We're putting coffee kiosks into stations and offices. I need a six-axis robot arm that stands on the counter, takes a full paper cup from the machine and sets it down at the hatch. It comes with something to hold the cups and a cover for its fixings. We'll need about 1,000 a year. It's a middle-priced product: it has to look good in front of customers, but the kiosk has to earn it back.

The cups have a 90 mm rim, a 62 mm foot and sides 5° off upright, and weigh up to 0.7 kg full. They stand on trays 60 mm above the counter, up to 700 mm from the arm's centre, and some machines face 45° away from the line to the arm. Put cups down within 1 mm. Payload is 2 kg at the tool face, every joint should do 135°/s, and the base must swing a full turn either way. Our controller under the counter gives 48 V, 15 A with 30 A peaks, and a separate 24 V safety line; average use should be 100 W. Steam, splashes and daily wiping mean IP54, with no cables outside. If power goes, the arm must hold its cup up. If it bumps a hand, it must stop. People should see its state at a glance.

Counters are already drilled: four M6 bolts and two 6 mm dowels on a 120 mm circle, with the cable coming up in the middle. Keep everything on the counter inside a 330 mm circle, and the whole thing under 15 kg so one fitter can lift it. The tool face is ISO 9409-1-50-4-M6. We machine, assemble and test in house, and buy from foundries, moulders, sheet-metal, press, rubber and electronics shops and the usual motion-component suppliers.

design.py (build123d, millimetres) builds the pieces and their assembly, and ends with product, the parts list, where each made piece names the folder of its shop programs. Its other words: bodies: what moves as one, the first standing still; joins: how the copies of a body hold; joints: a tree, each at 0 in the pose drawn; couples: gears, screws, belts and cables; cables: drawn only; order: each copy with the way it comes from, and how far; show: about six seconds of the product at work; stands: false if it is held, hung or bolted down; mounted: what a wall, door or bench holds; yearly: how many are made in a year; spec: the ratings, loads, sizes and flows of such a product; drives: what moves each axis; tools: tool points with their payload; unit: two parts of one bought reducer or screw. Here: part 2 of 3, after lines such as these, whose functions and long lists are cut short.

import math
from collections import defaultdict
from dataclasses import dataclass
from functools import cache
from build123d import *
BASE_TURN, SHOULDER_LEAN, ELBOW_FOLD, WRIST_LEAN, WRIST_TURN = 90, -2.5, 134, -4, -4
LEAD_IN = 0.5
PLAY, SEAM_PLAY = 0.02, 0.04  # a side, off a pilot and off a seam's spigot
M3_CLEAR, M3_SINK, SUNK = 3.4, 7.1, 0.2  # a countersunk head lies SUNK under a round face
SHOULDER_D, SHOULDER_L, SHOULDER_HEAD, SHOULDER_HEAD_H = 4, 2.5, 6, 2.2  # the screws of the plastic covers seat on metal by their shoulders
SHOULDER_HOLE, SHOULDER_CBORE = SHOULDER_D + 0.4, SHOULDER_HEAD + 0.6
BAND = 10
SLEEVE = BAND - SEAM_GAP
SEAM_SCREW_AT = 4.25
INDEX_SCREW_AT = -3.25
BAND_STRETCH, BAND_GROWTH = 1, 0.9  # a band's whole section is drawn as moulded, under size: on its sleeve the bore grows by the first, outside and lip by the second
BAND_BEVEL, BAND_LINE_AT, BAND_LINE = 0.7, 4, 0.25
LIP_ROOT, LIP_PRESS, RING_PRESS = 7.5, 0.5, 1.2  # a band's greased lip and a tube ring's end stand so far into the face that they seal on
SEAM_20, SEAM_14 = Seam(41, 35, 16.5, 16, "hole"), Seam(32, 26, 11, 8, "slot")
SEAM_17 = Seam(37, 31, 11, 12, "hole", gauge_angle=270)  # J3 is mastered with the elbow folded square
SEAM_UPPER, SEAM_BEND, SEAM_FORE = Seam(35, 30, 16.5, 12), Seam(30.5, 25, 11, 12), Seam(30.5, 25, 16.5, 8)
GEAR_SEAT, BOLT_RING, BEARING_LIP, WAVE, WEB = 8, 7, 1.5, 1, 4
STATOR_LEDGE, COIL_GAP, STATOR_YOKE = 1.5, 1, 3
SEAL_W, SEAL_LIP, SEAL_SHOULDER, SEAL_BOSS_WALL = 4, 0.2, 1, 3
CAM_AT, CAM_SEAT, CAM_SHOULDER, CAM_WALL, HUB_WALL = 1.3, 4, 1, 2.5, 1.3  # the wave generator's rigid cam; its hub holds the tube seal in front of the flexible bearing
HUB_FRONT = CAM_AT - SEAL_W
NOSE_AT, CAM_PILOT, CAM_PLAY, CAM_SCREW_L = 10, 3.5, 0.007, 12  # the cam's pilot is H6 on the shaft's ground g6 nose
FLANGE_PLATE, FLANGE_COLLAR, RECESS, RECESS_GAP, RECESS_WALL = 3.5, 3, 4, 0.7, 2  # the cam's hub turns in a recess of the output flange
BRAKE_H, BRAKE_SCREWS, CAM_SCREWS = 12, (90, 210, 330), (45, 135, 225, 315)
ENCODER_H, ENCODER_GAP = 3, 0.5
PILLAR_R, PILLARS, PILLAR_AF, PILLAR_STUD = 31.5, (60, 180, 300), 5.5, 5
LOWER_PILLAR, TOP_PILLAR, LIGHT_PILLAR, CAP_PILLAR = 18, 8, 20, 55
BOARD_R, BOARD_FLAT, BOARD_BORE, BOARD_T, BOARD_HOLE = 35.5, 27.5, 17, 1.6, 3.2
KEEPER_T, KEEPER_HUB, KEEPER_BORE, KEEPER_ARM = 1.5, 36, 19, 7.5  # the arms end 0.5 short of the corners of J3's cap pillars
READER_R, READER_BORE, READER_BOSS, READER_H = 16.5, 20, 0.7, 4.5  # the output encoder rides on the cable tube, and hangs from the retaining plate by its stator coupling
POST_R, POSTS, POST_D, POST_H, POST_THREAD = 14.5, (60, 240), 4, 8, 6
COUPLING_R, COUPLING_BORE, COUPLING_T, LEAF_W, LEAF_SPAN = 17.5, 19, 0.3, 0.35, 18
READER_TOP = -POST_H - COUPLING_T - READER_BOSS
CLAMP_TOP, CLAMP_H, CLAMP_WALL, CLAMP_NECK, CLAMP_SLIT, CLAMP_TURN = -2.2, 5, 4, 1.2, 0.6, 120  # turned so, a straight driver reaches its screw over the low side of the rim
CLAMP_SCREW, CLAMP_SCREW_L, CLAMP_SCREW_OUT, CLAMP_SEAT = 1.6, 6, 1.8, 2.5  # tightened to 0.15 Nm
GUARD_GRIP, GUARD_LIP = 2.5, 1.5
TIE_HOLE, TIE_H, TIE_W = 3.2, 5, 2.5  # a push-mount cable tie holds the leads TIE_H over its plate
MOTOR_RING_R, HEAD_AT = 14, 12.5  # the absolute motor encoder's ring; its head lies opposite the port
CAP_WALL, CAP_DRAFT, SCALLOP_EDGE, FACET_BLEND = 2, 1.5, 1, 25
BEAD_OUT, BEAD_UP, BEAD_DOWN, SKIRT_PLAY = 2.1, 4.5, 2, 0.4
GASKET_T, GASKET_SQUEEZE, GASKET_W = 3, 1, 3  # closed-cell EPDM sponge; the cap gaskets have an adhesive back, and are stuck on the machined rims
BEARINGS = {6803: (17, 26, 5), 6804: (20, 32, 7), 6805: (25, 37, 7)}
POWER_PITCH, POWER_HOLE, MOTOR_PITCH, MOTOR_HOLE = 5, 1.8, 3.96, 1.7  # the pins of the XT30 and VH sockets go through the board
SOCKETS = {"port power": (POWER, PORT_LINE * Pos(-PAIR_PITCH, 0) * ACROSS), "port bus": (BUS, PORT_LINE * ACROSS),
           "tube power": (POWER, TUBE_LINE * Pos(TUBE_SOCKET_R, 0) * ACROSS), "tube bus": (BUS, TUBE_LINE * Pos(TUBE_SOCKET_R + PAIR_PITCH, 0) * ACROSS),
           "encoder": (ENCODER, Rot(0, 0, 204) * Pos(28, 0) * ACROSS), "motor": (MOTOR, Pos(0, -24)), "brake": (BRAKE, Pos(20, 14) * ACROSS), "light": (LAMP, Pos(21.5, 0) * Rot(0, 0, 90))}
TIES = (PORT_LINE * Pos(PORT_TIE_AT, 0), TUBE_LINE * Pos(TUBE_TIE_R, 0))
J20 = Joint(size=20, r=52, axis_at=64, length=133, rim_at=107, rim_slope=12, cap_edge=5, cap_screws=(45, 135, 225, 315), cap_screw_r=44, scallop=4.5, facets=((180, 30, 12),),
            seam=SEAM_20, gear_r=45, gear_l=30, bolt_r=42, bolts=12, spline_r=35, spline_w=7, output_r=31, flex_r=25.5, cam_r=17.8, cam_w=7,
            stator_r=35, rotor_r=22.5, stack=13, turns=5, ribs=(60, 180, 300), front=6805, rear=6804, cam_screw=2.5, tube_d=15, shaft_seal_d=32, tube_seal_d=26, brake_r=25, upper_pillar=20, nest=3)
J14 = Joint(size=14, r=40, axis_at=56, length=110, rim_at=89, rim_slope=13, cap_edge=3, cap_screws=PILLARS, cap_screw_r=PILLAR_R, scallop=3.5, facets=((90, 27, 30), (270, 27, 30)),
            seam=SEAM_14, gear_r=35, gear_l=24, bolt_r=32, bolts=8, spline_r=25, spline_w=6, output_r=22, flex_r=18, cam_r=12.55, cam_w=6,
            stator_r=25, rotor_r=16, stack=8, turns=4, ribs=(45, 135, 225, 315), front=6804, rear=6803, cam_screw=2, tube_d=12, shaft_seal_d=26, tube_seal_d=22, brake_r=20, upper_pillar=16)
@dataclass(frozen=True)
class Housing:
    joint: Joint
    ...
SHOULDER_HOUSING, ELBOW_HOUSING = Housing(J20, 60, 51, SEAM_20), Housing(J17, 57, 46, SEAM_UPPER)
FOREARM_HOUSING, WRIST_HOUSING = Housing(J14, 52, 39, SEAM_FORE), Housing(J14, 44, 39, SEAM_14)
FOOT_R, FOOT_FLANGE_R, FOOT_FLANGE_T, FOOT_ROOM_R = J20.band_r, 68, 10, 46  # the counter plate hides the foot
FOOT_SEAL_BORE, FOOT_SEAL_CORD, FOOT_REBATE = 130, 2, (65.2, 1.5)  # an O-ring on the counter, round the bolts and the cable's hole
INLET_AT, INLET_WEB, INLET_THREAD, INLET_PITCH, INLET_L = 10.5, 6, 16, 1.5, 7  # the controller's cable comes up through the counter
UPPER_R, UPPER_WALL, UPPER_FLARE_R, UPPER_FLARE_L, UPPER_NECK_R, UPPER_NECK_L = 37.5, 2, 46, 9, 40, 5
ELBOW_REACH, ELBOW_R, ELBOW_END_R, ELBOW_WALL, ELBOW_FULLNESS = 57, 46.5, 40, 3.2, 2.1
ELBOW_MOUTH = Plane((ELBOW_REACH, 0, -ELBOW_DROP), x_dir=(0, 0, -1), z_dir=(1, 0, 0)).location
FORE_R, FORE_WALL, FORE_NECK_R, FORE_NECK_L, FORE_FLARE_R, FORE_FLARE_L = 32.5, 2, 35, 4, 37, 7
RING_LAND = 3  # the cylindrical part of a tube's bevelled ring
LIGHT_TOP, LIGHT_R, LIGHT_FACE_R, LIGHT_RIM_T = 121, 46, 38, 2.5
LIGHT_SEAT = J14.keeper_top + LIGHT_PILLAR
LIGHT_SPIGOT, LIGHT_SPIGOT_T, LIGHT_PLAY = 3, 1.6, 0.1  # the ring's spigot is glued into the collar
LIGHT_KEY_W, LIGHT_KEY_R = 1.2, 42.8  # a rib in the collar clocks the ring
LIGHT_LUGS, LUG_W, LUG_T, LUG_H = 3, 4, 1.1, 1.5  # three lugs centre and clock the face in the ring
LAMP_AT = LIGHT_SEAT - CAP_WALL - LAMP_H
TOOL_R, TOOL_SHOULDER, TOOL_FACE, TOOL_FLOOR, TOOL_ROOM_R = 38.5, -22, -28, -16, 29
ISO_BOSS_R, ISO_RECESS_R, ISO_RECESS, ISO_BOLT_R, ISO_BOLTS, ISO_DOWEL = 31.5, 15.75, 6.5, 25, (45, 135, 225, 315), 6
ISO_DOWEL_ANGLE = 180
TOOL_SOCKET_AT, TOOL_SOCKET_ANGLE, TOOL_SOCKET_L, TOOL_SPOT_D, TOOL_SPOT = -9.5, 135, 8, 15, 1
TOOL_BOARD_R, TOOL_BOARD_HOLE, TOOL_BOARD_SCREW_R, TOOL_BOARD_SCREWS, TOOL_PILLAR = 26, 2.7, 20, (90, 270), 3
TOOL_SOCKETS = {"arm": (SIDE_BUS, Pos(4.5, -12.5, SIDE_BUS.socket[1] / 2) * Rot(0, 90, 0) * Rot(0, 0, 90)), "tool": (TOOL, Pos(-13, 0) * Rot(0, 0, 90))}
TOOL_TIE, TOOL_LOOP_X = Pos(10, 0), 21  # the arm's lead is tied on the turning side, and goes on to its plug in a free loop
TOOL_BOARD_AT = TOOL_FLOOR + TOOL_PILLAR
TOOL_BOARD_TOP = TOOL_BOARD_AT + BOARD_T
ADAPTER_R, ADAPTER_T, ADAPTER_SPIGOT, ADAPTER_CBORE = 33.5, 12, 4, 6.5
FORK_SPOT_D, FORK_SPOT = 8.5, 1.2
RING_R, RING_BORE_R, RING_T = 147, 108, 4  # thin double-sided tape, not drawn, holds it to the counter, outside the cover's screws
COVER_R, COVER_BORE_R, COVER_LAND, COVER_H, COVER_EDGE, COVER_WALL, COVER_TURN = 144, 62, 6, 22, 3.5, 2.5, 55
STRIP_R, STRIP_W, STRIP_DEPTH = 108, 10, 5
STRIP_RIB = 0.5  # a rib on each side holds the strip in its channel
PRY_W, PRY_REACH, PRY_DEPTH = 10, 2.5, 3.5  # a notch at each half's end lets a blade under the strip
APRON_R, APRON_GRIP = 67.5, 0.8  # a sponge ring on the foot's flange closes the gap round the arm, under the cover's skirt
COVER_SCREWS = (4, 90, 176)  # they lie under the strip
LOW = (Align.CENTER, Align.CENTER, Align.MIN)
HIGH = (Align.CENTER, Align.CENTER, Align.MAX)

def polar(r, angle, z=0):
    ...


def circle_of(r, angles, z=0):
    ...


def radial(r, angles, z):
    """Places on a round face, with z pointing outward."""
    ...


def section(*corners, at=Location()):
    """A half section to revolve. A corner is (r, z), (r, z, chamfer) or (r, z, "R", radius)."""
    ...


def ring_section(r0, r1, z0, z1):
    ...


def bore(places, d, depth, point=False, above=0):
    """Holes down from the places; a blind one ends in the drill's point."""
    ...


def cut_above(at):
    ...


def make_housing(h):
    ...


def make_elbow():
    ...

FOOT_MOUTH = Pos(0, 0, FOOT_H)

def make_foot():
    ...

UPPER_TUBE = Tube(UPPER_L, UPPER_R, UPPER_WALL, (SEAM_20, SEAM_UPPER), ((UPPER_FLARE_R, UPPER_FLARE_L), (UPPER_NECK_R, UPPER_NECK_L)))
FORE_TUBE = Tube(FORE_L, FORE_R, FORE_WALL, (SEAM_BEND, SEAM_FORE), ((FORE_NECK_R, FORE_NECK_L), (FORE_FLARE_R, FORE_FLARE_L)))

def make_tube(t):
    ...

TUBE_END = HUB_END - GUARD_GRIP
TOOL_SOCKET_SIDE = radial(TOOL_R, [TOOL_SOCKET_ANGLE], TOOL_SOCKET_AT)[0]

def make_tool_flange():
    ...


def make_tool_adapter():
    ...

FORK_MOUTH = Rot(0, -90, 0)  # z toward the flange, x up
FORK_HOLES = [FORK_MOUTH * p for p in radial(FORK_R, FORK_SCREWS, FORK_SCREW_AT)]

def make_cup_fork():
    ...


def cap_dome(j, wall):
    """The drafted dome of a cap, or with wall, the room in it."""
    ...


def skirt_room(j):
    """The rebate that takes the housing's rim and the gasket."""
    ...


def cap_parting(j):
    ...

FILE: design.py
@cache
def cap_outside(j):
    with BuildPart() as bead:
        with Locations((0, 0, j.rim_at)):
            Cone(j.r + BEAD_OUT + 0.5, j.r + BEAD_OUT - 0.3, 60)
        cut_above(j.rim * Pos(0, 0, BEAD_UP))
        fillet(bead.faces().filter_by(GeomType.PLANE).sort_by(Axis.Z)[-1].edges(), 2)
    with BuildPart() as cap:
        add(cap_dome(j, 0))
        add(bead.part)
        cut_above(cap_parting(j) * Rot(180, 0, 0))
    return cap.part


@cache
def cap_room(j):
    with BuildPart() as room:
        add(cap_dome(j, CAP_WALL))
        add(skirt_room(j))
        with Locations(*circle_of(j.cap_screw_r, j.cap_screws, j.scallop_at)):
            Cylinder(SHOULDER_HOLE / 2, CAP_WALL + 1, align=HIGH)
    return room.part


@cache
def make_cap(j):
    with BuildPart() as cap:
        add(cap_outside(j))
        add(cap_room(j), mode=Mode.SUBTRACT)
    return cap.part


def gasket_ellipses(j):
    stretch = 1 / math.cos(math.radians(j.rim_slope))
    return [(r * stretch, r) for r in (j.r - 0.1, j.r - 0.1 - GASKET_W)]


@cache
def make_cap_gasket(j):
    outer, inner = gasket_ellipses(j)
    with BuildPart() as gasket:
        with BuildSketch():
            Ellipse(*outer)
            Ellipse(*inner, mode=Mode.SUBTRACT)
        extrude(amount=GASKET_T)
    return gasket.part


COLLAR_TOP, COLLAR_LOW = LIGHT_TOP - LIGHT_RIM_T, 70
LIGHT_RING_EDGE = COLLAR_TOP + 0.4  # clears the collar's gate mark
COLLAR_FLARE, COLLAR_FLARE_L = 1.2, 8
LEDGE_R = LIGHT_FACE_R - CAP_WALL


@cache
def collar_outside():
    with BuildPart() as collar:
        revolve(section((0, COLLAR_LOW), (J14.r + BEAD_OUT, COLLAR_LOW), (LIGHT_R - COLLAR_FLARE, COLLAR_TOP - COLLAR_FLARE_L), (LIGHT_R, COLLAR_TOP), (0, COLLAR_TOP)), Axis.Z)
        cut_above(cap_parting(J14) * Rot(180, 0, 0))
    return collar.part


@cache
def collar_room():
    """The room above the ledge that presses the gasket."""
    with BuildPart() as room:
        revolve(section((0, COLLAR_LOW), (J14.r + BEAD_OUT - CAP_WALL, COLLAR_LOW), (LIGHT_R - COLLAR_FLARE - CAP_WALL, COLLAR_TOP - COLLAR_FLARE_L), (LIGHT_R - CAP_WALL, COLLAR_TOP),
                        (0, COLLAR_TOP)), Axis.Z)
        with BuildSketch(Plane.XY.offset(COLLAR_TOP - 0.3)), Locations((LIGHT_KEY_R, 0)):
            Rectangle(2 * CAP_WALL, LIGHT_KEY_W, align=(Align.MIN, Align.CENTER))
        extrude(amount=J14.rim_top - COLLAR_TOP, taper=-0.6, mode=Mode.SUBTRACT)
        cut_above(J14.rim * Pos(0, 0, GASKET_T - GASKET_SQUEEZE + CAP_WALL) * Rot(180, 0, 0))
        with Locations((0, 0, COLLAR_LOW)):
            Cone(J14.room_r - 0.3, J14.room_r + 0.5, COLLAR_TOP - COLLAR_LOW, align=LOW)
    return room.part


@cache
def make_light_collar():
    with BuildPart() as collar:
        add(collar_outside())
        add(collar_room(), mode=Mode.SUBTRACT)
        add(skirt_room(J14), mode=Mode.SUBTRACT)
    return collar.part


def light_ring_outline():
    """From the rim's underside, over the top, to the foot of the ledge, and back underneath, round the spigot."""
    wall_r, spigot_r, spigot_end = LIGHT_FACE_R + 0.5, LIGHT_R - CAP_WALL - LIGHT_PLAY, COLLAR_TOP - LIGHT_SPIGOT
    return [(LIGHT_R - 1, COLLAR_TOP), (LIGHT_R, LIGHT_RING_EDGE), (LIGHT_R - 0.05, LIGHT_TOP, "R", 1.2), (wall_r + 0.2, LIGHT_TOP), (wall_r, LIGHT_SEAT, "R", 0.5), (LEDGE_R + 0.1, LIGHT_SEAT),
            (LEDGE_R, LIGHT_SEAT - CAP_WALL), (wall_r + CAP_WALL, LIGHT_SEAT - CAP_WALL), (wall_r + CAP_WALL + 0.2, COLLAR_TOP, "R", 0.7), (spigot_r - LIGHT_SPIGOT_T, COLLAR_TOP, "R", 0.7),
            (spigot_r - LIGHT_SPIGOT_T + 0.1, spigot_end), (spigot_r - LIGHT_SPIGOT * COLLAR_FLARE / COLLAR_FLARE_L, spigot_end, 0.3), (spigot_r, COLLAR_TOP)]


@cache
def make_light_ring():
    with BuildPart() as ring:
        revolve(section(*light_ring_outline()), Axis.Z)
        with Locations((LIGHT_KEY_R - 1.2, 0, COLLAR_TOP)):
            Box(2 * CAP_WALL, LIGHT_KEY_W + 3 * LIGHT_PLAY, LIGHT_SPIGOT, align=(Align.MIN, Align.CENTER, Align.MAX), mode=Mode.SUBTRACT)
        with Locations((0, 0, LIGHT_SEAT)), PolarLocations(LEDGE_R, LIGHT_LUGS):
            Box(2 * (LUG_T + 3 * LIGHT_PLAY), LUG_W + 2 * LIGHT_PLAY, CAP_WALL, align=HIGH, mode=Mode.SUBTRACT)
    return ring.part


LIGHT_CBORE_R, LIGHT_CBORE = SHOULDER_CBORE / 2, LIGHT_TOP - LIGHT_SEAT - CAP_WALL


@cache
def light_face_outside():
    with BuildPart() as face:
        revolve(section((0, LIGHT_SEAT), (LIGHT_FACE_R, LIGHT_SEAT), (LIGHT_FACE_R - 0.2, LIGHT_TOP, "R", 0.8), (0, LIGHT_TOP)), Axis.Z)
        with Locations(*circle_of(PILLAR_R, PILLARS, LIGHT_TOP)):
            Cone(LIGHT_CBORE_R, LIGHT_CBORE_R + 0.1, LIGHT_CBORE, align=HIGH, mode=Mode.SUBTRACT)
    return face.part


@cache
def light_face_room():
    with BuildPart() as room:
        with Locations((0, 0, LIGHT_SEAT)):
            Cone(LIGHT_FACE_R - CAP_WALL, LIGHT_FACE_R - CAP_WALL - 0.2, LIGHT_TOP - LIGHT_SEAT - CAP_WALL, align=LOW)
        with Locations(*circle_of(PILLAR_R, PILLARS, LIGHT_SEAT)):
            Cone(LIGHT_CBORE_R + 1.6, LIGHT_CBORE_R + 1.8, LIGHT_TOP - LIGHT_SEAT, align=LOW, mode=Mode.SUBTRACT)
            Cylinder(SHOULDER_HOLE / 2, CAP_WALL, align=LOW)
    return room.part


@cache
def make_light_face():
    with BuildPart() as face:
        add(light_face_outside())
        add(light_face_room(), mode=Mode.SUBTRACT)
        with Locations((0, 0, LIGHT_SEAT)), PolarLocations(LEDGE_R + LIGHT_PLAY + LUG_T / 2, LIGHT_LUGS):
            Box(LUG_T, LUG_W, LUG_H, align=HIGH)
    return face.part


def band_outline(j):
    """As moulded. Stretched on, it lies flush with the barrel, and its lip runs 0.9 inside the edge of the housing's face."""
    r, grip_r, tip = j.band_r - BAND_GROWTH, j.seam.grip_r, BAND + LIP_PRESS
    return [(grip_r, 0), (r + BAND_LINE, 0, BAND_BEVEL), (r + BAND_LINE, BAND_LINE_AT), (r, BAND_LINE_AT), (r, LIP_ROOT, "R", 5), (r - 0.9, tip), (r - 1.4, tip), (r - 1.5, LIP_ROOT, "R", 0.5),
            (grip_r + 0.3, SLEEVE), (grip_r, SLEEVE)]


@cache
def make_band(j):
    with BuildPart() as band:
        revolve(section(*band_outline(j)), Axis.Z)
    return band.part


TUBE_RINGS = {"Shoulder ring": (SEAM_20, SHOULDER_HOUSING.port_r, UPPER_FLARE_R), "Upper ring": (SEAM_UPPER, ELBOW_HOUSING.port_r, UPPER_NECK_R),
              "Elbow ring": (SEAM_BEND, ELBOW_END_R, FORE_NECK_R), "Wrist ring": (SEAM_FORE, FOREARM_HOUSING.port_r, FORE_FLARE_R)}


def tube_ring_outline(name):
    seam, edge_r, tube_r = TUBE_RINGS[name]
    return [(seam.grip_r, 0), (edge_r, 0), (edge_r, RING_LAND, "R", 3), (tube_r, BAND), (tube_r - 0.4, BAND + RING_PRESS), (seam.grip_r + 0.4, BAND + RING_PRESS), (seam.grip_r, BAND)]


@cache
def make_tube_ring(name):
    with BuildPart() as ring:
        revolve(section(*tube_ring_outline(name)), Axis.Z)
    return ring.part


# ================================================================ counter plate
def cover_height(r):
    return COVER_H - (COVER_H - COVER_EDGE) * (r - COVER_BORE_R - COVER_LAND) / (COVER_R - COVER_BORE_R - COVER_LAND)


STRIP_FLOOR = cover_height(STRIP_R + STRIP_W) - STRIP_DEPTH
COVER_SKIRT = COVER_H - 14
STRIP_MIDDLE = STRIP_R + STRIP_W / 2


def cover_top():
    """From the skirt's edge, over the cone and through the strip's channel, to the outer edge."""
    return [(COVER_BORE_R, COVER_SKIRT), (COVER_BORE_R + 0.4, COVER_H, "R", 1), (COVER_BORE_R + COVER_LAND, COVER_H), (STRIP_R - 0.1, cover_height(STRIP_R)), (STRIP_R + 0.1, STRIP_FLOOR, "R", 0.7),
            (STRIP_R + STRIP_W - 0.1, STRIP_FLOOR, "R", 0.7), (STRIP_R + STRIP_W + 0.1, cover_height(STRIP_R + STRIP_W)), (COVER_R - 0.3, COVER_EDGE, "R", 3), (COVER_R, 0)]


def cover_underside():
    w = COVER_WALL
    under = lambda r: (r, cover_height(r) - w, "R", 0.8)
    return [(COVER_R - w, 0), under(COVER_R - w - 0.1), under(STRIP_R + STRIP_W + w), (STRIP_R + STRIP_W + w - 0.3, STRIP_FLOOR - w), (STRIP_R - w + 0.3, STRIP_FLOOR - w), under(STRIP_R - w),
            (COVER_BORE_R + COVER_LAND, COVER_H - w), (COVER_BORE_R + w + 0.2, COVER_H - w, "R", 0.8), (COVER_BORE_R + w - 0.2, COVER_SKIRT)]


@cache
def make_counter_cover():
    with BuildPart() as cover:
        revolve(section(*cover_top(), *cover_underside()), Axis.Z, 180)
        with Locations(*circle_of(STRIP_MIDDLE, COVER_SCREWS)):
            Cone(SHOULDER_CBORE / 2 + 1.6, SHOULDER_CBORE / 2 + 1.8, STRIP_FLOOR - 1, align=LOW)
        bore(circle_of(STRIP_MIDDLE, COVER_SCREWS, STRIP_FLOOR), SHOULDER_HOLE, STRIP_FLOOR)
        with Locations(*circle_of(STRIP_MIDDLE, COVER_SCREWS, SHOULDER_L)):
            Cone(SHOULDER_CBORE / 2, SHOULDER_CBORE / 2 + 0.1, STRIP_FLOOR, align=LOW, mode=Mode.SUBTRACT)
        edge = cover_height(STRIP_R)
        extrude(section((STRIP_R + 1, edge - PRY_DEPTH), (STRIP_R + 1, edge + 2), (STRIP_R - PRY_REACH - 1, edge + 2)), PRY_W / 2, both=True, mode=Mode.SUBTRACT)
    return cover.part


def apron_radii():
    return APRON_R, FOOT_R - APRON_GRIP


@cache
def make_foot_gasket():
    outer, inner = apron_radii()
    with BuildPart() as gasket:
        with BuildSketch():
            Circle(outer)
            Circle(inner, mode=Mode.SUBTRACT)
        extrude(amount=GASKET_T)
    return gasket.part


COVER_ALL_SCREWS = [a + half for half in (0, 180) for a in COVER_SCREWS]


def counter_ring_holes():
    """Diameter and centre of each cut hole."""
    return [(2 * RING_BORE_R, (0, 0))]


@cache
def make_counter_ring():
    with BuildPart() as ring:
        with BuildSketch():
            Circle(RING_R)
            for d, centre in counter_ring_holes():
                with Locations(centre):
                    Circle(d / 2, mode=Mode.SUBTRACT)
        extrude(amount=RING_T)
        bore(circle_of(STRIP_MIDDLE, COVER_ALL_SCREWS, RING_T), 3, RING_T)
    return ring.part


# ================================================================ boards and the cable retaining plate
@cache
def make_drive_board():
    with BuildPart() as board:
        with BuildSketch():
            Circle(BOARD_R)
            with Locations((BOARD_FLAT + 10, 0)):
                Rectangle(20, 2 * BOARD_R, mode=Mode.SUBTRACT)
            Circle(BOARD_BORE / 2, mode=Mode.SUBTRACT)
            with Locations(*circle_of(PILLAR_R, PILLARS)):
                Circle(BOARD_HOLE / 2, mode=Mode.SUBTRACT)
            for name, pitch, hole in (("port power", POWER_PITCH, POWER_HOLE), ("tube power", POWER_PITCH, POWER_HOLE), ("motor", MOTOR_PITCH, MOTOR_HOLE)):
                connector, at = SOCKETS[name]
                with Locations(at), GridLocations(pitch, 0, connector.poles, 1):
                    Circle(hole / 2, mode=Mode.SUBTRACT)
        extrude(amount=BOARD_T)
    return board.part


TOOL_BOARD_HOLES = circle_of(TOOL_BOARD_SCREW_R, TOOL_BOARD_SCREWS)


@cache
def make_tool_board():
    with BuildPart() as board:
        with BuildSketch():
            Circle(TOOL_BOARD_R)
            with Locations(*TOOL_BOARD_HOLES):
                Circle(TOOL_BOARD_HOLE / 2, mode=Mode.SUBTRACT)
            with Locations(TOOL_TIE):
                Circle(TIE_HOLE / 2, mode=Mode.SUBTRACT)
        extrude(amount=BOARD_T)
    return board.part


def keeper_holes():
    """The wide holes let the output encoder centre the plate on the cable tube; its coupling takes up the run-out."""
    return [*[(M3_CLEAR, p[:2]) for p in circle_of(PILLAR_R, PILLARS)], *[(2.2, p[:2]) for p in circle_of(POST_R, POSTS)],
            *[(TIE_HOLE, tuple(tie.position)[:2]) for tie in TIES], (KEEPER_BORE, (0, 0))]


@cache
def make_retaining_plate():
    with BuildPart() as plate:
        with BuildSketch() as outline:
            Circle(KEEPER_HUB / 2)
            for angle in PILLARS:
                with Locations(polar(PILLAR_R / 2, angle)):
                    SlotCenterToCenter(PILLAR_R, KEEPER_ARM, rotation=angle)
            fillet(outline.vertices().filter_by(lambda v: abs(math.hypot(v.X, v.Y) - KEEPER_HUB / 2) < 0.01 and v.X < KEEPER_HUB / 2 - 0.01), 2)
            for d, centre in keeper_holes():
                with Locations(centre):
                    Circle(d / 2, mode=Mode.SUBTRACT)
        extrude(amount=KEEPER_T)
    return plate.part


# ================================================================ bought units, to their catalogue sizes
FLEX_FLANGE, RACE_V = 2.5, 2.5


def race(j):
    """Radius and middle of the crossed rollers; they are drawn as a ridge, and the teeth not at all"""
    return j.output_r + 4, (j.spline_w + j.gear_l) / 2 + 1


@cache
def make_flexspline(j):
    race_r, back = race(j)[0], j.gear_l - FLEX_FLANGE
    with BuildPart() as hat:
        revolve(section((j.flex_r - 0.5, 0.5), (j.flex_r + 0.5, 0.5), (j.flex_r + 0.5, j.spline_w), (j.flex_r, j.spline_w + 1), (j.flex_r, back), (j.gear_r - PLAY, back), (j.gear_r - PLAY, j.gear_l, LEAD_IN),
                        (race_r + 3.25, j.gear_l), (race_r + 3.25, j.gear_l - 0.8), (race_r + 1.75, j.gear_l - 0.8), (race_r + 1.75, j.gear_l), (race_r, j.gear_l), (race_r, back + 0.5), (j.flex_r - 0.5, back + 0.5)), Axis.Z)
        bore(circle_of(j.bolt_r, j.bolt_angles, j.gear_l), M3_CLEAR, FLEX_FLANGE)
    return hat.part


def flange_seal_r(j):
    return (j.flex_r + j.output_r) / 2 - 0.6


@cache
def make_circular_spline(j):
    with BuildPart() as ring:
        revolve(section((j.flex_r + 0.55, 0), (j.spline_r, 0, 0.4), (j.spline_r, j.spline_w), (j.flex_r + 0.55, j.spline_w)), Axis.Z)
        revolve(ring_section(flange_seal_r(j) - 0.45, flange_seal_r(j) + 0.45, 0, 0.45), Axis.Z, mode=Mode.SUBTRACT)
        bore(circle_of(j.output_r, j.bolt_angles, j.spline_w), M3_CLEAR, j.spline_w)
    return ring.part


@cache
def make_wave_generator(j):
    """The rigid hollow cam; its ellipse is drawn round, simplified. It pilots on the shaft's nose, and the tube seal closes it in front of its sunk screws."""
    seal_r, back, pilot_r, end = j.tube_seal_d / 2, CAM_AT + j.cam_w, j.nose_r + CAM_WALL, NOSE_AT + CAM_PILOT
    with BuildPart() as cam:
        revolve(section((seal_r, HUB_FRONT, 0.3), (j.cam_hub_r, HUB_FRONT, 0.3), (j.cam_hub_r, CAM_AT), (j.cam_r, CAM_AT), (j.cam_r, back), (j.cam_r + CAM_SHOULDER, back),
                        (j.cam_r + CAM_SHOULDER, back + CAM_SHOULDER), (pilot_r, back + CAM_SHOULDER), (pilot_r, end), (j.nose_r, end, LEAD_IN), (j.nose_r, NOSE_AT), (j.shaft_bore_r, NOSE_AT),
                        (j.shaft_bore_r, CAM_AT), (seal_r, CAM_AT)), Axis.Z)
        with BuildSketch(Plane.XY.offset(CAM_AT)):
            for angle in CAM_SCREWS[:2]:
                SlotCenterToCenter(2 * j.cam_screw_r, HEADS[j.cam_screw][0] + 0.4, rotation=angle)
        extrude(amount=CAM_SEAT - CAM_AT, mode=Mode.SUBTRACT)
        bore(circle_of(j.cam_screw_r, CAM_SCREWS, NOSE_AT), j.cam_screw + 0.2, NOSE_AT - CAM_SEAT)
    return cam.part


def make_flexible_bearing(j):
    """Its two thin rings and its balls as one"""
    return make_ring(j.cam_r, j.flex_r - 0.55, j.cam_w)


@cache
def make_lip_seal(d, outside):
    """A radial shaft seal; its lip points toward -z."""
    r, back = d / 2, SEAL_W - 1
    with BuildPart() as seal:
        revolve(section((outside / 2 + 0.05, 0), (outside / 2 + 0.05, SEAL_W), (r + 0.8, SEAL_W), (r - SEAL_LIP, 1), (r + 0.8, 0.4), (r + 1.6, back), (outside / 2 - 1, back), (outside / 2 - 1, 0)), Axis.Z)
    return seal.part


@cache
def make_output_inner_ring(j):
    (r, z), back = race(j), j.gear_l - FLEX_FLANGE - 1
    with BuildPart() as ring:
        revolve(section((j.flex_r + 1.5, j.spline_w), (r, j.spline_w), (r, z - RACE_V), (r + RACE_V, z), (r, z + RACE_V), (r, back), (j.flex_r + 1.5, back)), Axis.Z)
        bore(circle_of(j.output_r, j.bolt_angles, j.spline_w + 9), 3, 9)
    return ring.part


@cache
def make_output_outer_ring(j):
    (r, z), front, back = race(j), j.spline_w + 1, j.gear_l - FLEX_FLANGE
    with BuildPart() as ring:
        revolve(section((r + 2.8, front), (j.gear_r - PLAY, front, 0.2), (j.gear_r - PLAY, back), (r + 0.05, back), (r + 0.05, z + RACE_V), (r + RACE_V + 0.05, z), (r + 0.05, z - RACE_V),
                        (r + 0.05, front + 3), (r + 2.8, front + 3)), Axis.Z)
        bore(circle_of(j.bolt_r, j.bolt_angles, back), M3_CLEAR, back)
    return ring.part


@cache
def make_output_seal(j):
    r, z = race(j)[0], j.spline_w + 1
    with BuildPart() as seal:
        revolve(section((r + 0.5, z), (r + 2.8, z), (r + 2.8, z + 3), (r + 2, z + 3), (r + 2, z + 1), (r + 1.2, z + 1), (r + 0.8, z + 2.6), (r - 0.25, z + 2.2)), Axis.Z)
    return seal.part


@cache
def make_o_ring(r, cord):
    with BuildPart() as ring:
        Torus(r, cord / 2)
    return ring.part


@cache
def make_stator(j):
    """The yoke, and eighteen wound teeth."""
    bore_r, yoke_r = j.rotor_r + 0.5, j.stator_r - STATOR_YOKE
    with BuildPart() as stator:
        revolve(ring_section(yoke_r, j.stator_r, 0, j.stack), Axis.Z)
        with BuildSketch(*[Plane(p) for p in radial(bore_r, range(0, 360, 20), j.stack / 2)]):
            SlotOverall(j.stack + 2 * j.turns, bore_r / 3.6)
        extrude(amount=yoke_r - bore_r + 0.1)
    return stator.part


@cache
def make_ring(r0, r1, height):
    with BuildPart() as ring:
        revolve(ring_section(r0, r1, 0, height), Axis.Z)
    return ring.part


def make_magnet_rotor(j):
    return make_ring(j.nose_r, j.rotor_r, j.stack)


@cache
def make_bearing_ring(number, outer):
    """The balls are drawn as a ridge on the inner ring"""
    d, outside, width = BEARINGS[number]
    r = (d + 0.32 * (outside - d)) / 2 + 0.05 * outer
    back_r, ridge = outside / 2 if outer else d / 2, (outside - d) / 8
    with BuildPart() as ring:
        revolve(section((back_r, 0), (r + 0.2 * outer, 0), (r, width / 2 - ridge), (r + ridge, width / 2), (r, width / 2 + ridge), (r + 0.2 * outer, width), (back_r, width)), Axis.Z)
    return ring.part


def make_wave_washer(j):
    return make_ring(j.front_r - 2.5, j.front_r - 0.2, WAVE)


@cache
def make_brake_body(j):
    hub, disc = j.disc_bore_r + 3.5, j.brake_r - 5
    with BuildPart() as brake:
        revolve(section((hub, 0), (j.brake_r, 0, LEAD_IN), (j.brake_r, BRAKE_H, LEAD_IN), (hub, BRAKE_H), (hub, 10.05), (disc, 10.05), (disc, 7.95), (hub, 7.95)), Axis.Z)
        bore(circle_of(j.brake_screw_r, BRAKE_SCREWS, BRAKE_H), 2.7, BRAKE_H)
    return brake.part


@cache
def make_brake_disc(j):
    hub, disc = j.disc_bore_r + 3, j.brake_r - 5.5
    with BuildPart() as rotor:
        revolve(section((0, 3), (hub, 3), (hub, 8), (disc, 8), (disc, 10), (hub, 10), (hub, 11), (0, 11)), Axis.Z)
        with BuildSketch():
            Circle(j.disc_bore_r)
            Rectangle(2 * j.disc_flat, 40, mode=Mode.INTERSECT)
        extrude(amount=BRAKE_H, mode=Mode.SUBTRACT)
    return rotor.part


def make_motor_encoder_ring(j):
    return make_ring(j.shaft_end_r, MOTOR_RING_R, ENCODER_H)


def encoder_race(play):
    """The output encoder's own bearing, drawn as a ridge"""
    r, middle = READER_BORE / 2 + play, READER_TOP - READER_H / 2
    return [(r, READER_TOP - READER_H), (r, middle - 1), (r + 1, middle), (r, middle + 1), (r, READER_TOP)]


def clamp_thread(j):
    """From the slit to the far side of the clamp ring."""
    x, _, z = j.clamp_screw.position
    return (x, -CLAMP_SLIT / 2, z), (x, -math.sqrt((j.tube_r + CLAMP_WALL) ** 2 - x ** 2), z)


@cache
def make_output_encoder_ring(j):
    """The encoder's hollow shaft. Its slit clamp ring, cut two thirds free of the neck, grips the cable tube all round."""
    neck_r, clamp_r, low = j.tube_r + CLAMP_NECK, j.tube_r + CLAMP_WALL, CLAMP_TOP - CLAMP_H
    toward_slit = (Align.MIN, Align.CENTER, Align.MAX)
    with BuildPart() as ring:
        revolve(section((j.tube_r, READER_TOP - READER_H, 0.3), *encoder_race(0), (neck_r, READER_TOP), (neck_r, low), (clamp_r, low), (clamp_r, CLAMP_TOP, 0.3), (j.tube_r, CLAMP_TOP)), Axis.Z)
        with Locations((0, 0, CLAMP_TOP)):
            Box(clamp_r + 1, CLAMP_SLIT, CLAMP_H, align=toward_slit, mode=Mode.SUBTRACT)
        with Locations((-neck_r / 2, 0, low)):
            Box(2 * clamp_r, 2 * clamp_r, CLAMP_SLIT, align=toward_slit, mode=Mode.SUBTRACT)
        bore([j.clamp_screw], HEADS[CLAMP_SCREW][0] + 0.3, 0, above=clamp_r)
        bore([j.clamp_screw], CLAMP_SCREW + 0.2, CLAMP_SEAT)
        bore([j.clamp_screw], CLAMP_SCREW, clamp_r)
    return ring.part


@cache
def make_encoder_coupling():
    """A flat spring with four pads, each in the middle of a leaf. Two carry the posts and two are riveted to the reader, so it gives about 30 N/mm across the axis and is stiff about it."""
    window_at = POST_R - POST_D / 2 - 0.6
    with BuildPart() as coupling:
        with BuildSketch(Plane.XY.offset(-POST_H)):
            Circle(COUPLING_R)
            Circle(COUPLING_BORE / 2, mode=Mode.SUBTRACT)
            with PolarLocations(window_at, 4, POSTS[0]):
                Rectangle(COUPLING_R, LEAF_SPAN, align=(Align.MIN, Align.CENTER), mode=Mode.SUBTRACT)
            with PolarLocations(POST_R, 4, POSTS[0]):
                Rectangle(LEAF_W, LEAF_SPAN + 0.4)
                Circle(POST_D / 2)
        extrude(amount=-COUPLING_T)
        with Locations(*circle_of(POST_R, POSTS)):
            Cylinder(POST_D / 2, POST_H, align=HIGH)
        bore(circle_of(POST_R, POSTS), 2, POST_THREAD)
    return coupling.part


@cache
def make_encoder_head():
    with BuildPart() as head:
        Box(6, 5, LOWER_PILLAR - BRAKE_H - ENCODER_H - 2 * ENCODER_GAP, align=HIGH)
    return head.part


@cache
def make_encoder_reader():
    with BuildPart() as reader:
        revolve(section(*encoder_race(0.05), (READER_R, READER_TOP), (READER_R, READER_TOP - READER_H)), Axis.Z)
        with Locations(*circle_of(POST_R, [angle + 90 for angle in POSTS], READER_TOP)):
            Cylinder(POST_D / 2 - 0.2, READER_BOSS, align=LOW)
    return reader.part


@cache
def make_cable_guard(j):
    grip_r = j.tube_r - 0.2
    with BuildPart() as guard:
        revolve(section((grip_r, -GUARD_GRIP), (j.tube_r + 1, -GUARD_GRIP), (j.tube_r + 1, GUARD_LIP, "R", 0.7), (j.tube_bore_r, GUARD_LIP, "R", 0.7), (j.tube_bore_r, 0), (grip_r, 0)), Axis.Z)
    return guard.part

@cache
def make_cable_tie(wide):
    """Its arrowhead snaps through the plate; the tie is drawn tight round its leads"""
    high = 2.2
    with BuildPart() as tie:
        revolve(section((0, 1), (3, 1), (3, 0), (TIE_HOLE / 2 - 0.05, 0), (TIE_HOLE / 2 - 0.05, -BOARD_T), (TIE_HOLE / 2 + 0.35, -BOARD_T), (1, -3.2), (0, -3.2)), Axis.Z)
        with BuildSketch(Plane.YZ), Locations((0, TIE_H)):
            SlotOverall(wide + 2, high + 2)
            Rectangle(3, TIE_H - 0.5, align=(Align.CENTER, Align.MAX))
            SlotOverall(wide, high, mode=Mode.SUBTRACT)
        extrude(amount=TIE_W / 2, both=True)
    return tie.part


def pillar_depth(length):
    return min(length - 1.5, 7)


@cache
def make_pillar(length):
    with BuildPart() as pillar:
        with BuildSketch():
            RegularPolygon(PILLAR_AF / 2, 6, major_radius=False, rotation=30)
        extrude(amount=length)
        Cylinder(1.5, PILLAR_STUD, align=HIGH)
        bore([(0, 0, length)], 3, pillar_depth(length))
    return pillar.part


def plug_nose(c, play):
    """The part of a plug that enters its socket, with its key."""
    length, width = min(c.plug[0], c.socket[0] - 1.6), min(c.plug[1], c.socket[1] - 1.6)
    with BuildSketch(Plane.XY.offset(2)) as nose:
        Rectangle(length, width)
        with Locations((0, width / 2)):
            Rectangle(2 + play, 0.8 + 10 * play)
    return nose.sketch


@cache
def make_socket(c):
    with BuildPart() as socket:
        Box(*c.socket, align=LOW)
        extrude(plug_nose(c, 0.1), c.socket[2], mode=Mode.SUBTRACT)
    return socket.part


@cache
def make_plug(c):
    with BuildPart() as plug:
        extrude(plug_nose(c, 0), c.socket[2] - 2)
        with BuildSketch(Plane.XY.offset(c.socket[2])):
            RectangleRounded(*c.plug[:2], 1.2)
        extrude(amount=c.top - c.socket[2])
    return plug.part


@cache
def make_panel_socket(thread, length, flange_d, front_d, front):
    with BuildPart() as socket:
        revolve(section((0, -length), (thread / 2, -length, 0.5), (thread / 2, 0), (flange_d / 2, 0), (flange_d / 2, 2.5), (front_d / 2, 2.5), (front_d / 2, front, 0.6), (0, front)), Axis.Z)
    return socket.part


@cache
def make_socket_cap():
    with BuildPart() as cap:
        revolve(section((4, 2.5), (7, 2.5, 0.5), (7, 12, 1), (0, 12), (0, 9), (4, 9)), Axis.Z)
    return cap.part


@cache
def make_counter_strip():
    inner_top, inner_foot, outer_foot, outer_top = cover_top()[3:7]
    rib = lambda r, side: [(r, STRIP_FLOOR + 2.5 - side), (r + side * STRIP_RIB, STRIP_FLOOR + 2.5), (r, STRIP_FLOOR + 2.5 + side)]
    with BuildPart() as strip:
        revolve(section(inner_top, *rib(STRIP_R, -1), inner_foot, outer_foot, *rib(STRIP_R + STRIP_W, 1), outer_top), Axis.Z)
    return strip.part


HEADS = {1.6: (3, 1.5), 2: (3.8, 1.5), 2.5: (4.5, 2), 3: (5.5, 2.5), 4: (7, 3), 6: (10, 5)}  # ISO 4762: head and key


@cache
def make_cap_screw(d, length):
    head, key = HEADS[d]
    with BuildPart() as screw:
        revolve(section((0, -length), (d / 2, -length, 0.12 * d), (d / 2, 0), (head / 2, 0), (head / 2, d, 0.1 * d), (0, d)), Axis.Z)
        with BuildSketch(Plane.XY.offset(d)):
            RegularPolygon(key / 2, 6, major_radius=False)
        extrude(amount=-0.55 * d, mode=Mode.SUBTRACT)
    return screw.part


@cache
def make_countersunk_screw(d, length):
    with BuildPart() as screw:
        revolve(section((0, -length), (d / 2, -length, 0.1 * d), (d / 2, -0.62 * d), (1.12 * d, 0), (0, 0)), Axis.Z)
        with BuildSketch():
            RegularPolygon(1, 6, major_radius=False)
        extrude(amount=-0.44 * d, mode=Mode.SUBTRACT)
    return screw.part


@cache
def make_button_screw(d, length):
    high = 0.55 * d  # ISO 7380
    with BuildPart() as screw:
        revolve(section((0, -length), (d / 2, -length, 0.1 * d), (d / 2, 0), (0.95 * d, 0), (0.95 * d, 0.1 * d), (0.6 * d, high, "R", 0.45 * d), (0, high)), Axis.Z)
        with BuildSketch(Plane.XY.offset(high)):
            RegularPolygon({3: 2, 4: 2.5}[d] / 2, 6, major_radius=False)
        extrude(amount=-0.35 * d, mode=Mode.SUBTRACT)
    return screw.part


SHOULDER_THREAD = 4


@cache
def make_shoulder_screw():
    end = -SHOULDER_L - SHOULDER_THREAD
    with BuildPart() as screw:
        revolve(section((0, end), (1.5, end, 0.3), (1.5, -SHOULDER_L), (SHOULDER_D / 2, -SHOULDER_L), (SHOULDER_D / 2, 0), (SHOULDER_HEAD / 2, 0), (SHOULDER_HEAD / 2, SHOULDER_HEAD_H, "R", 0.8),
                        (0, SHOULDER_HEAD_H)), Axis.Z)
        with BuildSketch(Plane.XY.offset(SHOULDER_HEAD_H)):
            RegularPolygon(1, 6, major_radius=False)
        extrude(amount=-1.6, mode=Mode.SUBTRACT)
    return screw.part


@cache
def make_dowel(d, length):
    with BuildPart() as pin:
        revolve(section((0, 0), (d / 2, 0, 0.3), (d / 2, length, 0.3), (0, length)), Axis.Z)
    return pin.part


# ================================================================ where each copy sits, on which link, and in what order
PLACES, BODIES, JOINS = defaultdict(list), defaultdict(list), []
LINKS = ["base", "shoulder", "upper arm", "forearm", "wrist 1", "wrist 2", "tool"]
UPSIDE_DOWN = Rot(180, 0, 0)


def place(piece, body, at):
    PLACES[piece].append(at)
    BODIES[body].append(name := f"{piece}-{len(PLACES[piece])}")
    return name


def places(piece, body, frame, points, turn=Location()):
    return [place(piece, body, frame * Pos(p) * turn) for p in points]


def point(frame, *xyz):
    return [round(v, 3) for v in (frame * Pos(*xyz)).position]


def way(frame, *xyz):
    return [round(v, 5) for v in (frame * Pos(*xyz)).position - frame.position]


def step(copies, frame, side=1, travel=150):
    """Puts copies on from the frame's +z or -z."""
    return {"put": copies if isinstance(copies, list) else [copies], "from": way(frame, 0, 0, side), "travel": travel}


def group(name, *steps):
    return {"group": name, "steps": list(steps)}


def first(*copies):
    return {"put": list(copies)}


# the frames of the six housings and of the pieces around them
def after_seam(mouth, turn):
    return mouth * Pos(0, 0, BAND) * Rot(0, 0, turn)


def before_seam(housing_at, turn):
    return housing_at * Rot(0, 0, turn) * Pos(0, 0, -BAND)


AT_J1 = after_seam(FOOT_MOUTH, BASE_TURN)
AT_J2 = after_seam(AT_J1 * SHOULDER_HOUSING.mouth, SHOULDER_LEAN)
AT_UPPER = AT_J2 * SHOULDER_HOUSING.mouth
AT_J3 = AT_UPPER * UPPER_TUBE.ends[1] * ELBOW_HOUSING.mouth.inverse()
AT_ELBOW = before_seam(AT_J3, 180 + ELBOW_FOLD)
AT_FORE = AT_ELBOW * ELBOW_MOUTH
AT_J4 = AT_FORE * FORE_TUBE.ends[1] * FOREARM_HOUSING.mouth.inverse()
AT_J5 = before_seam(AT_J4, 180 + SHOULDER_LEAN + ELBOW_FOLD - WRIST_LEAN) * WRIST_HOUSING.mouth.inverse()
AT_J6 = before_seam(AT_J5, WRIST_TURN) * WRIST_HOUSING.mouth.inverse()
AT_TOOL = before_seam(AT_J6, 0)
AT_FORK = AT_TOOL * Pos(0, 0, TOOL_SHOULDER) * FORK_MOUTH.inverse()
AT_COUNTER = Rot(0, 0, COVER_TURN)
INLET = Pos(0, 0, INLET_AT) * UPSIDE_DOWN
GEAR_SCREW = {20: 30, 17: 25, 14: 25}


@dataclass
class Axis6:
    """One driven axis: its housing, where that and the seam of its output lie, and the links that carry them."""
    name: str
    piece: str
    housing: Housing
    at: Location
    seam_at: Location
    case: str
    output: str
    travel: tuple
    rated: float
    peak: float

    joint = property(lambda a: a.housing.joint)
    rotor = property(lambda a: f"{a.name} rotor")
    flange_at = property(lambda a: a.seam_at * Pos(0, 0, BAND))
    rides = property(lambda a: LINKS.index(a.case) > LINKS.index(a.output))  # the housing is on the link that moves


AXES = [Axis6("J1", "Shoulder housing", SHOULDER_HOUSING, AT_J1, FOOT_MOUTH, "shoulder", "base", (-360, 360), 52, 107),
        Axis6("J2", "Shoulder housing", SHOULDER_HOUSING, AT_J2, AT_J1 * SHOULDER_HOUSING.mouth, "upper arm", "shoulder", (-180 - SHOULDER_LEAN, 180 - SHOULDER_LEAN), 52, 107),
        Axis6("J3", "Elbow housing", ELBOW_HOUSING, AT_J3, AT_ELBOW, "upper arm", "forearm", (-156 - ELBOW_FOLD, 156 - ELBOW_FOLD), 31, 70),
        Axis6("J4", "Forearm housing", FOREARM_HOUSING, AT_J4, AT_J5 * WRIST_HOUSING.mouth, "forearm", "wrist 1", (-360, 360), 10, 36),
        Axis6("J5", "Wrist housing", WRIST_HOUSING, AT_J5, AT_J6 * WRIST_HOUSING.mouth, "wrist 1", "wrist 2", (-360, 360), 10, 36),
        Axis6("J6", "Wrist housing", WRIST_HOUSING, AT_J6, AT_TOOL, "wrist 2", "tool", (-360, 360), 10, 36)]
KEY = {}  # the copies of each axis that drives and couples name


def socket_place(name, z):
    return Pos(0, 0, z) * (SOCKETS | TOOL_SOCKETS)[name][1]


def halves(half, names, body, frame, z):
    """Places the sockets (0) or the plugs (1) of these names on a board."""
    return [place((SOCKETS | TOOL_SOCKETS)[name][0].halves[half], body, frame * socket_place(name, z)) for name in names]


def build_joint(a):
    """Places one joint's pieces, and gives the steps that build it aside."""
    j, n, at, out = a.joint, a.joint.size, a.at, a.flange_at
    rear = 17 if j is not J14 else 14  # sizes 20 and 17 share their seals and encoders
    case = lambda piece, z=0: place(piece, a.case, at * Pos(0, 0, z))
    rotor = lambda piece, z=0: place(piece, a.rotor, at * Pos(0, 0, z))
    output = lambda piece, z=0: place(piece, a.output, out * Pos(0, 0, z))
    ring = lambda piece, r, angles, z, turn=Location(): places(piece, a.case, at, circle_of(r, angles, z), turn)
    up, down = (lambda copies: step(copies, at)), (lambda copies: step(copies, at, -1))

    housing, stator, wave = case(a.piece), case(f"Stator {n}", j.stack_at), case(f"Wave washer {rear}", j.front_at - WAVE)
    shaft, magnets = rotor(f"Motor shaft {n}"), rotor(f"Magnet rotor {n}", j.stack_at)
    front = [case(f"Bearing {j.front} outer", j.front_at), rotor(f"Bearing {j.front} inner", j.front_at)]
    back = [case(f"Bearing {j.rear} outer", j.plate_at), rotor(f"Bearing {j.rear} inner", j.plate_at)]
    plate, shaft_seal = case(f"Brake plate {n}"), case(f"Shaft seal {rear}", j.seal_at)
    tube_seal = rotor(f"Tube seal {rear}", HUB_FRONT)
    flexspline, cam, cam_bearing, spline = case(f"Flexspline {n}"), rotor(f"Wave generator {n}"), rotor(f"Flexible bearing {n}", CAM_AT), output(f"Circular spline {n}")
    gear = [flexspline, case(f"Output bearing outer {n}"), case(f"Output seal {n}"), case(f"Gear O-ring {n}", j.gear_l - 0.3), cam, cam_bearing,
            spline, output(f"Flange O-ring {n}", 0.15), output(f"Output bearing inner {n}")]
    flange, tube, guard = output(f"Output flange {n}"), output(f"Cable tube {n}"), output(f"Cable guard {rear}", j.tube_top)
    lower_guard = place(f"Cable guard {rear}", a.output, out * Pos(0, 0, TUBE_END) * UPSIDE_DOWN)
    brake = [case(f"Brake {n}", j.brake_at), rotor(f"Brake disc {n}", j.brake_at)]
    motor_ring = rotor(f"Motor encoder ring {rear}", j.encoder_at)
    board, head = case("Drive board", j.board_at), place("Motor encoder head", a.case, at * Pos(-HEAD_AT, 0, j.board_at))
    sockets = halves(0, SOCKETS, a.case, at, j.board_top)
    keeper, clamp_at = case("Retaining plate", j.keeper_at), at * Pos(0, 0, j.keeper_at) * Rot(0, 0, CLAMP_TURN)
    encoder_ring = place(f"Output encoder ring {rear}", a.output, clamp_at)
    encoder = [case("Output encoder coupling", j.keeper_at), case("Output encoder reader", j.keeper_at), encoder_ring]
    ties = [place("Cable tie", a.case, at * Pos(0, 0, j.keeper_top) * tie) for tie in TIES]
    if j is J14:
        keeper_hold = ring(f"Pillar {LIGHT_PILLAR if a.name == 'J6' else TOP_PILLAR}", PILLAR_R, PILLARS, j.keeper_top)
    else:
        keeper_hold = ring("Screw M3x6", PILLAR_R, PILLARS, j.keeper_top)
    JOINS.extend([[stator, housing, "glue"], [magnets, shaft, "glue"], [front[1], shaft, "press"], [back[1], shaft, "press"], [shaft_seal, housing, "press"], [tube_seal, cam, "press"],
                  [tube, flange, "press"], [motor_ring, shaft, "glue"], [guard, tube, "press"], [lower_guard, tube, "press"], [encoder_ring, tube, "clamp"],
                  *[[tie, keeper, "snap"] for tie in ties], *[[part, board, "solder"] for part in (head, *sockets)]])
    KEY[a.name] = dict(stator=stator, magnets=magnets, cam=cam_bearing, mesh=flexspline if a.rides else spline, flange=flange, housing=housing)
    steps = [group(f"{a.name} rotor set", first(shaft), up(magnets), down(front), up(back)),
             group(f"{a.name} flange set", first(flange), up(tube), down(lower_guard)),
             group(f"{a.name} board set", first(board), down(head), up(sockets)),
             group(f"{a.name} reader set", first(keeper), up(ties), down(encoder), up(ring("Screw M2x6", POST_R, POSTS, j.keeper_top)))]
    # the gear's bolts are tightened crosswise while the shaft turns, so that it centres itself on the cam; the tube's cone is greased before it meets its seal
    return [*steps, group(
        a.name, first(housing), up(wave), up(stator), up(f"@{a.name} rotor set"), up(plate), up(ring("Screw M3x12", j.rib_screw_r, j.ribs, j.brake_at)),
        down(shaft_seal), down(gear), down(ring(f"Screw M3x{GEAR_SCREW[n]}", j.bolt_r, j.bolt_angles, j.spline_w + 1, UPSIDE_DOWN)),
        down(places(f"Screw M{j.cam_screw:g}x{CAM_SCREW_L}", a.rotor, at, circle_of(j.cam_screw_r, CAM_SCREWS, CAM_SEAT), UPSIDE_DOWN)), down(tube_seal),
        down(f"@{a.name} flange set"), down(places("Screw M3x16", a.output, out, circle_of(j.output_r, j.bolt_angles, -FLANGE_PLATE), UPSIDE_DOWN)),
        up(brake), up(ring("Screw M2.5x16", j.brake_screw_r, BRAKE_SCREWS, j.brake_at + BRAKE_H)), up(motor_ring),
        up(ring(f"Pillar {LOWER_PILLAR}", PILLAR_R, PILLARS, j.brake_at)),
        *([up(ring(f"Pillar {CAP_PILLAR}", j.cap_screw_r, j.cap_screws, j.brake_at))] if j is not J14 else []),
        up(f"@{a.name} board set"), up(ring(f"Pillar {j.upper_pillar}", PILLAR_R, PILLARS, j.board_top)), up(f"@{a.name} reader set"), up(keeper_hold),
        step(place(f"Screw M{CLAMP_SCREW:g}x{CLAMP_SCREW_L}", a.output, clamp_at * j.clamp_screw), clamp_at * j.clamp_screw, travel=60), up(guard),
        up(halves(1, ("motor", "brake", "encoder"), a.case, at, j.board_top)))]


def close_seam(seam, edge_r, at, body, cover):
    """The index screw, the radial screws and the band over them."""
    screws = [("Seam screw", at * p) for p in radial(seam.sleeve_r - SUNK, seam.angles, SEAM_SCREW_AT)]
    if seam.deep:
        screws.insert(0, ("Index screw", at * radial(edge_r, [0], INDEX_SCREW_AT)[0]))
    return [*[step(place(piece, body, p), p, travel=20) for piece, p in screws],
            {"put": [place(cover, body, at)], "in_place": "opened"}]  # a closed ring, parked on the barrel beforehand and stretched over the screws


def index_pin(seam, at, body, owner):
    """The dowel in a shallow sleeve that clocks the spigot."""
    p = at * radial(seam.sleeve_r - SUNK, [0], SEAM_SCREW_AT)[0] * Pos(0, 0, -6)
    JOINS.append([pin := place("Index pin", body, p), owner, "press"])
    return step(pin, p, travel=20)


def close_cap(a):
    """The harness is plugged in, the gasket is stuck on the rim, and the cap goes over both."""
    j, leads = a.joint, ("port power", "port bus", "light" if a.name == "J6" else "tube power", "tube bus")
    JOINS.append([gasket := place(f"Cap gasket {j.size}", a.case, a.at * j.rim), KEY[a.name]["housing"], "glue"])
    steps = [step(halves(1, leads, a.case, a.at, j.board_top), a.at, travel=50), step(gasket, a.at, travel=50)]
    if a.name == "J6":
        face, lamp = place("Light face", a.case, a.at), place("Status lamp", a.case, a.at * Pos(0, 0, LAMP_AT))
        ring, collar = place("Light ring", a.case, a.at), place("Light collar", a.case, a.at)
        JOINS.extend([[lamp, ring, "glue"], [ring, face, "glue"], [collar, ring, "glue"]])
        steps += [group("light", first(face), *[step(piece, a.at, -1) for piece in (ring, lamp, collar)]), step("@light", a.at)]
        seat = LIGHT_SEAT
    else:
        steps.append(step(place(f"Cap {j.size}", a.case, a.at), a.at, travel=50))
        seat = j.cap_seat
    heads = circle_of(j.cap_screw_r, j.cap_screws, seat + SHOULDER_L)
    return [*steps, step(places("Cap screw", a.case, a.at, heads) + places("Cap screw seal", a.case, a.at, heads, UPSIDE_DOWN), a.at, travel=30)]


def build_counter_plate():
    """The two halves close round the arm from the sides, and settle on the foot's gasket. Their screws lie clear of J2, and the strip hides them."""
    top = AT_COUNTER * Pos(0, 0, RING_T)
    covers, strip = [place("Counter cover", "base", top * Rot(0, 0, turn)) for turn in (0, 180)], place("Counter strip", "base", top)
    JOINS.extend([strip, cover, "press"] for cover in covers)
    screws = places("Cover screw", "base", top, circle_of(STRIP_MIDDLE, COVER_ALL_SCREWS, SHOULDER_L))
    return [*[{"put": [cover], "path": [[0, 0, 2], way(top, 0, 160 * side, 0)]} for cover, side in zip(covers, (1, -1))],
            step(screws, top), {"put": [strip], "in_place": "wound"}]  # a cut length, laid round its channel and thumbed in


def build_tool_flange():
    flange, board = place("Tool flange", "tool", AT_TOOL), place("Tool board", "tool", AT_TOOL * Pos(0, 0, TOOL_BOARD_AT))
    side = AT_TOOL * TOOL_SOCKET_SIDE * Pos(0, 0, -TOOL_SPOT)
    holes = lambda z: circle_of(TOOL_BOARD_SCREW_R, TOOL_BOARD_SCREWS, z)
    sockets, (arm_plug, tool_plug) = (halves(half, TOOL_SOCKETS, "tool", AT_TOOL, TOOL_BOARD_TOP) for half in (0, 1))
    tie = place("Tool cable tie", "tool", AT_TOOL * Pos(0, 0, TOOL_BOARD_TOP) * TOOL_TIE)
    JOINS.extend([*[[socket, board, "solder"] for socket in sockets], [tie, board, "snap"]])
    return [group("tool board set", first(board), step(sockets, AT_TOOL), step(tie, AT_TOOL), step(arm_plug, AT_TOOL * socket_place("arm", 0), travel=30)),
            group("tool flange", first(flange), index_pin(SEAM_14, AT_TOOL, "tool", flange), step(place("Tool socket", "tool", side), side, travel=30), step(place("Socket cap", "tool", side), side, travel=30),
                  step(places("Board spacer", "tool", AT_TOOL, holes(TOOL_FLOOR)), AT_TOOL), step("@tool board set", AT_TOOL),
                  step(places("Screw M2.5x8", "tool", AT_TOOL, holes(TOOL_BOARD_TOP)), AT_TOOL), step(tool_plug, AT_TOOL))]


def build_fork():
    face = AT_TOOL * Pos(0, 0, TOOL_FACE)
    adapter, dowel = place("Tool adapter", "tool", face), place("Tool dowel", "tool", face * Pos(polar(ISO_BOLT_R, ISO_DOWEL_ANGLE, -10)))
    JOINS.append([dowel, adapter, "press"])
    screws = [AT_FORK * p * Pos(0, 0, -FORK_SPOT) for p in FORK_HOLES]
    return [group("adapter", first(adapter), step(dowel, face)), step("@adapter", face, -1),
            step(places("Screw M6x12", "tool", face, circle_of(ISO_BOLT_R, ISO_BOLTS, ADAPTER_CBORE - ADAPTER_T), UPSIDE_DOWN), face, -1, 40),
            step(place("Cup fork", "tool", AT_FORK), face, -1, 60), *[step(place("Fork screw", "tool", p), p, travel=20) for p in screws]]


def build_arm():
    """Each finished lead is threaded, with its plugs on, before the seam that it crosses is closed."""
    _, j2, _, j4, j5, _ = AXES
    foot, seal = place("Foot", "base", Location()), place("Foot seal", "base", Pos(0, 0, FOOT_SEAL_CORD / 2))
    order = [first(foot), step(place("Base socket", "base", INLET), INLET, travel=20), step(seal, INLET, travel=10),
             step(place("Foot gasket", "base", Pos(0, 0, FOOT_FLANGE_T)), FOOT_MOUTH, travel=40), step(place("Counter ring", "base", AT_COUNTER), AT_COUNTER, travel=50)]
    for a in AXES:
        order += build_joint(a)
        if not a.housing.seam.deep:
            order[-1]["steps"].append(index_pin(a.housing.seam, a.at * a.housing.mouth, a.case, KEY[a.name]["housing"]))
    elbow = place("Elbow", "forearm", AT_ELBOW)
    upper_end, fore_end = AT_UPPER * UPPER_TUBE.ends[1], AT_FORE * FORE_TUBE.ends[1]
    # J2 is joined to J1 on the bench, where a straight driver reaches all round their seam
    order += [group("shoulder", first("@J1"), step("@J2", j2.seam_at, travel=40), *close_seam(SEAM_20, SHOULDER_HOUSING.port_r, j2.seam_at, "shoulder", "Band 20")),
              step("@shoulder", FOOT_MOUTH, travel=40), *close_seam(SEAM_20, FOOT_R, FOOT_MOUTH, "base", "Band 20"), *build_counter_plate(),
              step(place("Upper tube", "upper arm", AT_UPPER), AT_UPPER, travel=40), *close_seam(SEAM_20, SHOULDER_HOUSING.port_r, AT_UPPER, "upper arm", "Shoulder ring"),
              step("@J3", upper_end, -1, 40), *close_seam(SEAM_UPPER, ELBOW_HOUSING.port_r, upper_end, "upper arm", "Upper ring"),
              group("elbow", first(elbow), index_pin(SEAM_17, AT_ELBOW, "forearm", elbow), index_pin(SEAM_BEND, AT_FORE, "forearm", elbow)), step("@elbow", AT_ELBOW, -1, 40), *close_seam(SEAM_17, ELBOW_R, AT_ELBOW, "forearm", "Band 17"),
              step(place("Forearm tube", "forearm", AT_FORE), AT_FORE, travel=40), *close_seam(SEAM_BEND, ELBOW_END_R, AT_FORE, "forearm", "Elbow ring"),
              step("@J4", fore_end, -1, 40), *close_seam(SEAM_FORE, FOREARM_HOUSING.port_r, fore_end, "forearm", "Wrist ring"),
              step("@J5", j4.seam_at, -1, 40), *close_seam(SEAM_14, WRIST_HOUSING.port_r, j4.seam_at, "wrist 1", "Band 14"),
              step("@J6", j5.seam_at, -1, 40), *close_seam(SEAM_14, WRIST_HOUSING.port_r, j5.seam_at, "wrist 2", "Band 14"),
              *build_tool_flange(), step("@tool flange", AT_TOOL, -1, 40), *close_seam(SEAM_14, TOOL_R, AT_TOOL, "tool", "Band 14")]
    for a in AXES:
        order += close_cap(a)
    return order + build_fork()


ORDER = build_arm()


def copies(piece, shape):
    return [at * shape for at in PLACES[piece]]


if __name__ == "__main__":
    assembly = Compound(children=[
        *copies("Foot", make_foot()),  # Foot
        *copies("Shoulder housing", make_housing(SHOULDER_HOUSING)),  # Shoulder housing
        *copies("Elbow housing", make_housing(ELBOW_HOUSING)),  # Elbow housing
        *copies("Forearm housing", make_housing(FOREARM_HOUSING)),  # Forearm housing
        *copies("Wrist housing", make_housing(WRIST_HOUSING)),  # Wrist housing
        *copies("Upper tube", make_tube(UPPER_TUBE)),  # Upper tube
        *copies("Elbow", make_elbow()),  # Elbow
        *copies("Forearm tube", make_tube(FORE_TUBE)),  # Forearm tube
        *copies("Tool flange", make_tool_flange()),  # Tool flange
        *copies("Tool adapter", make_tool_adapter()),  # Tool adapter
        *copies("Cup fork", make_cup_fork()),  # Cup fork
        *copies("Light collar", make_light_collar()),  # Light collar
        *copies("Light ring", make_light_ring()),  # Light ring
        *copies("Light face", make_light_face()),  # Light face
        *copies("Counter ring", make_counter_ring()),  # Counter ring
        *copies("Counter cover", make_counter_cover()),  # Counter cover
        *copies("Foot gasket", make_foot_gasket()),  # Foot gasket
        *copies("Drive board", make_drive_board()),  # Drive board
        *copies("Tool board", make_tool_board()),  # Tool board
        *copies("Retaining plate", make_retaining_plate()),  # Retaining plate
        *copies("Shoulder ring", make_tube_ring("Shoulder ring")),  # Shoulder ring
        *copies("Upper ring", make_tube_ring("Upper ring")),  # Upper ring
        *copies("Elbow ring", make_tube_ring("Elbow ring")),  # Elbow ring
        *copies("Wrist ring", make_tube_ring("Wrist ring")),  # Wrist ring
        *copies("Cap 20", make_cap(J20)),  # Cap 20
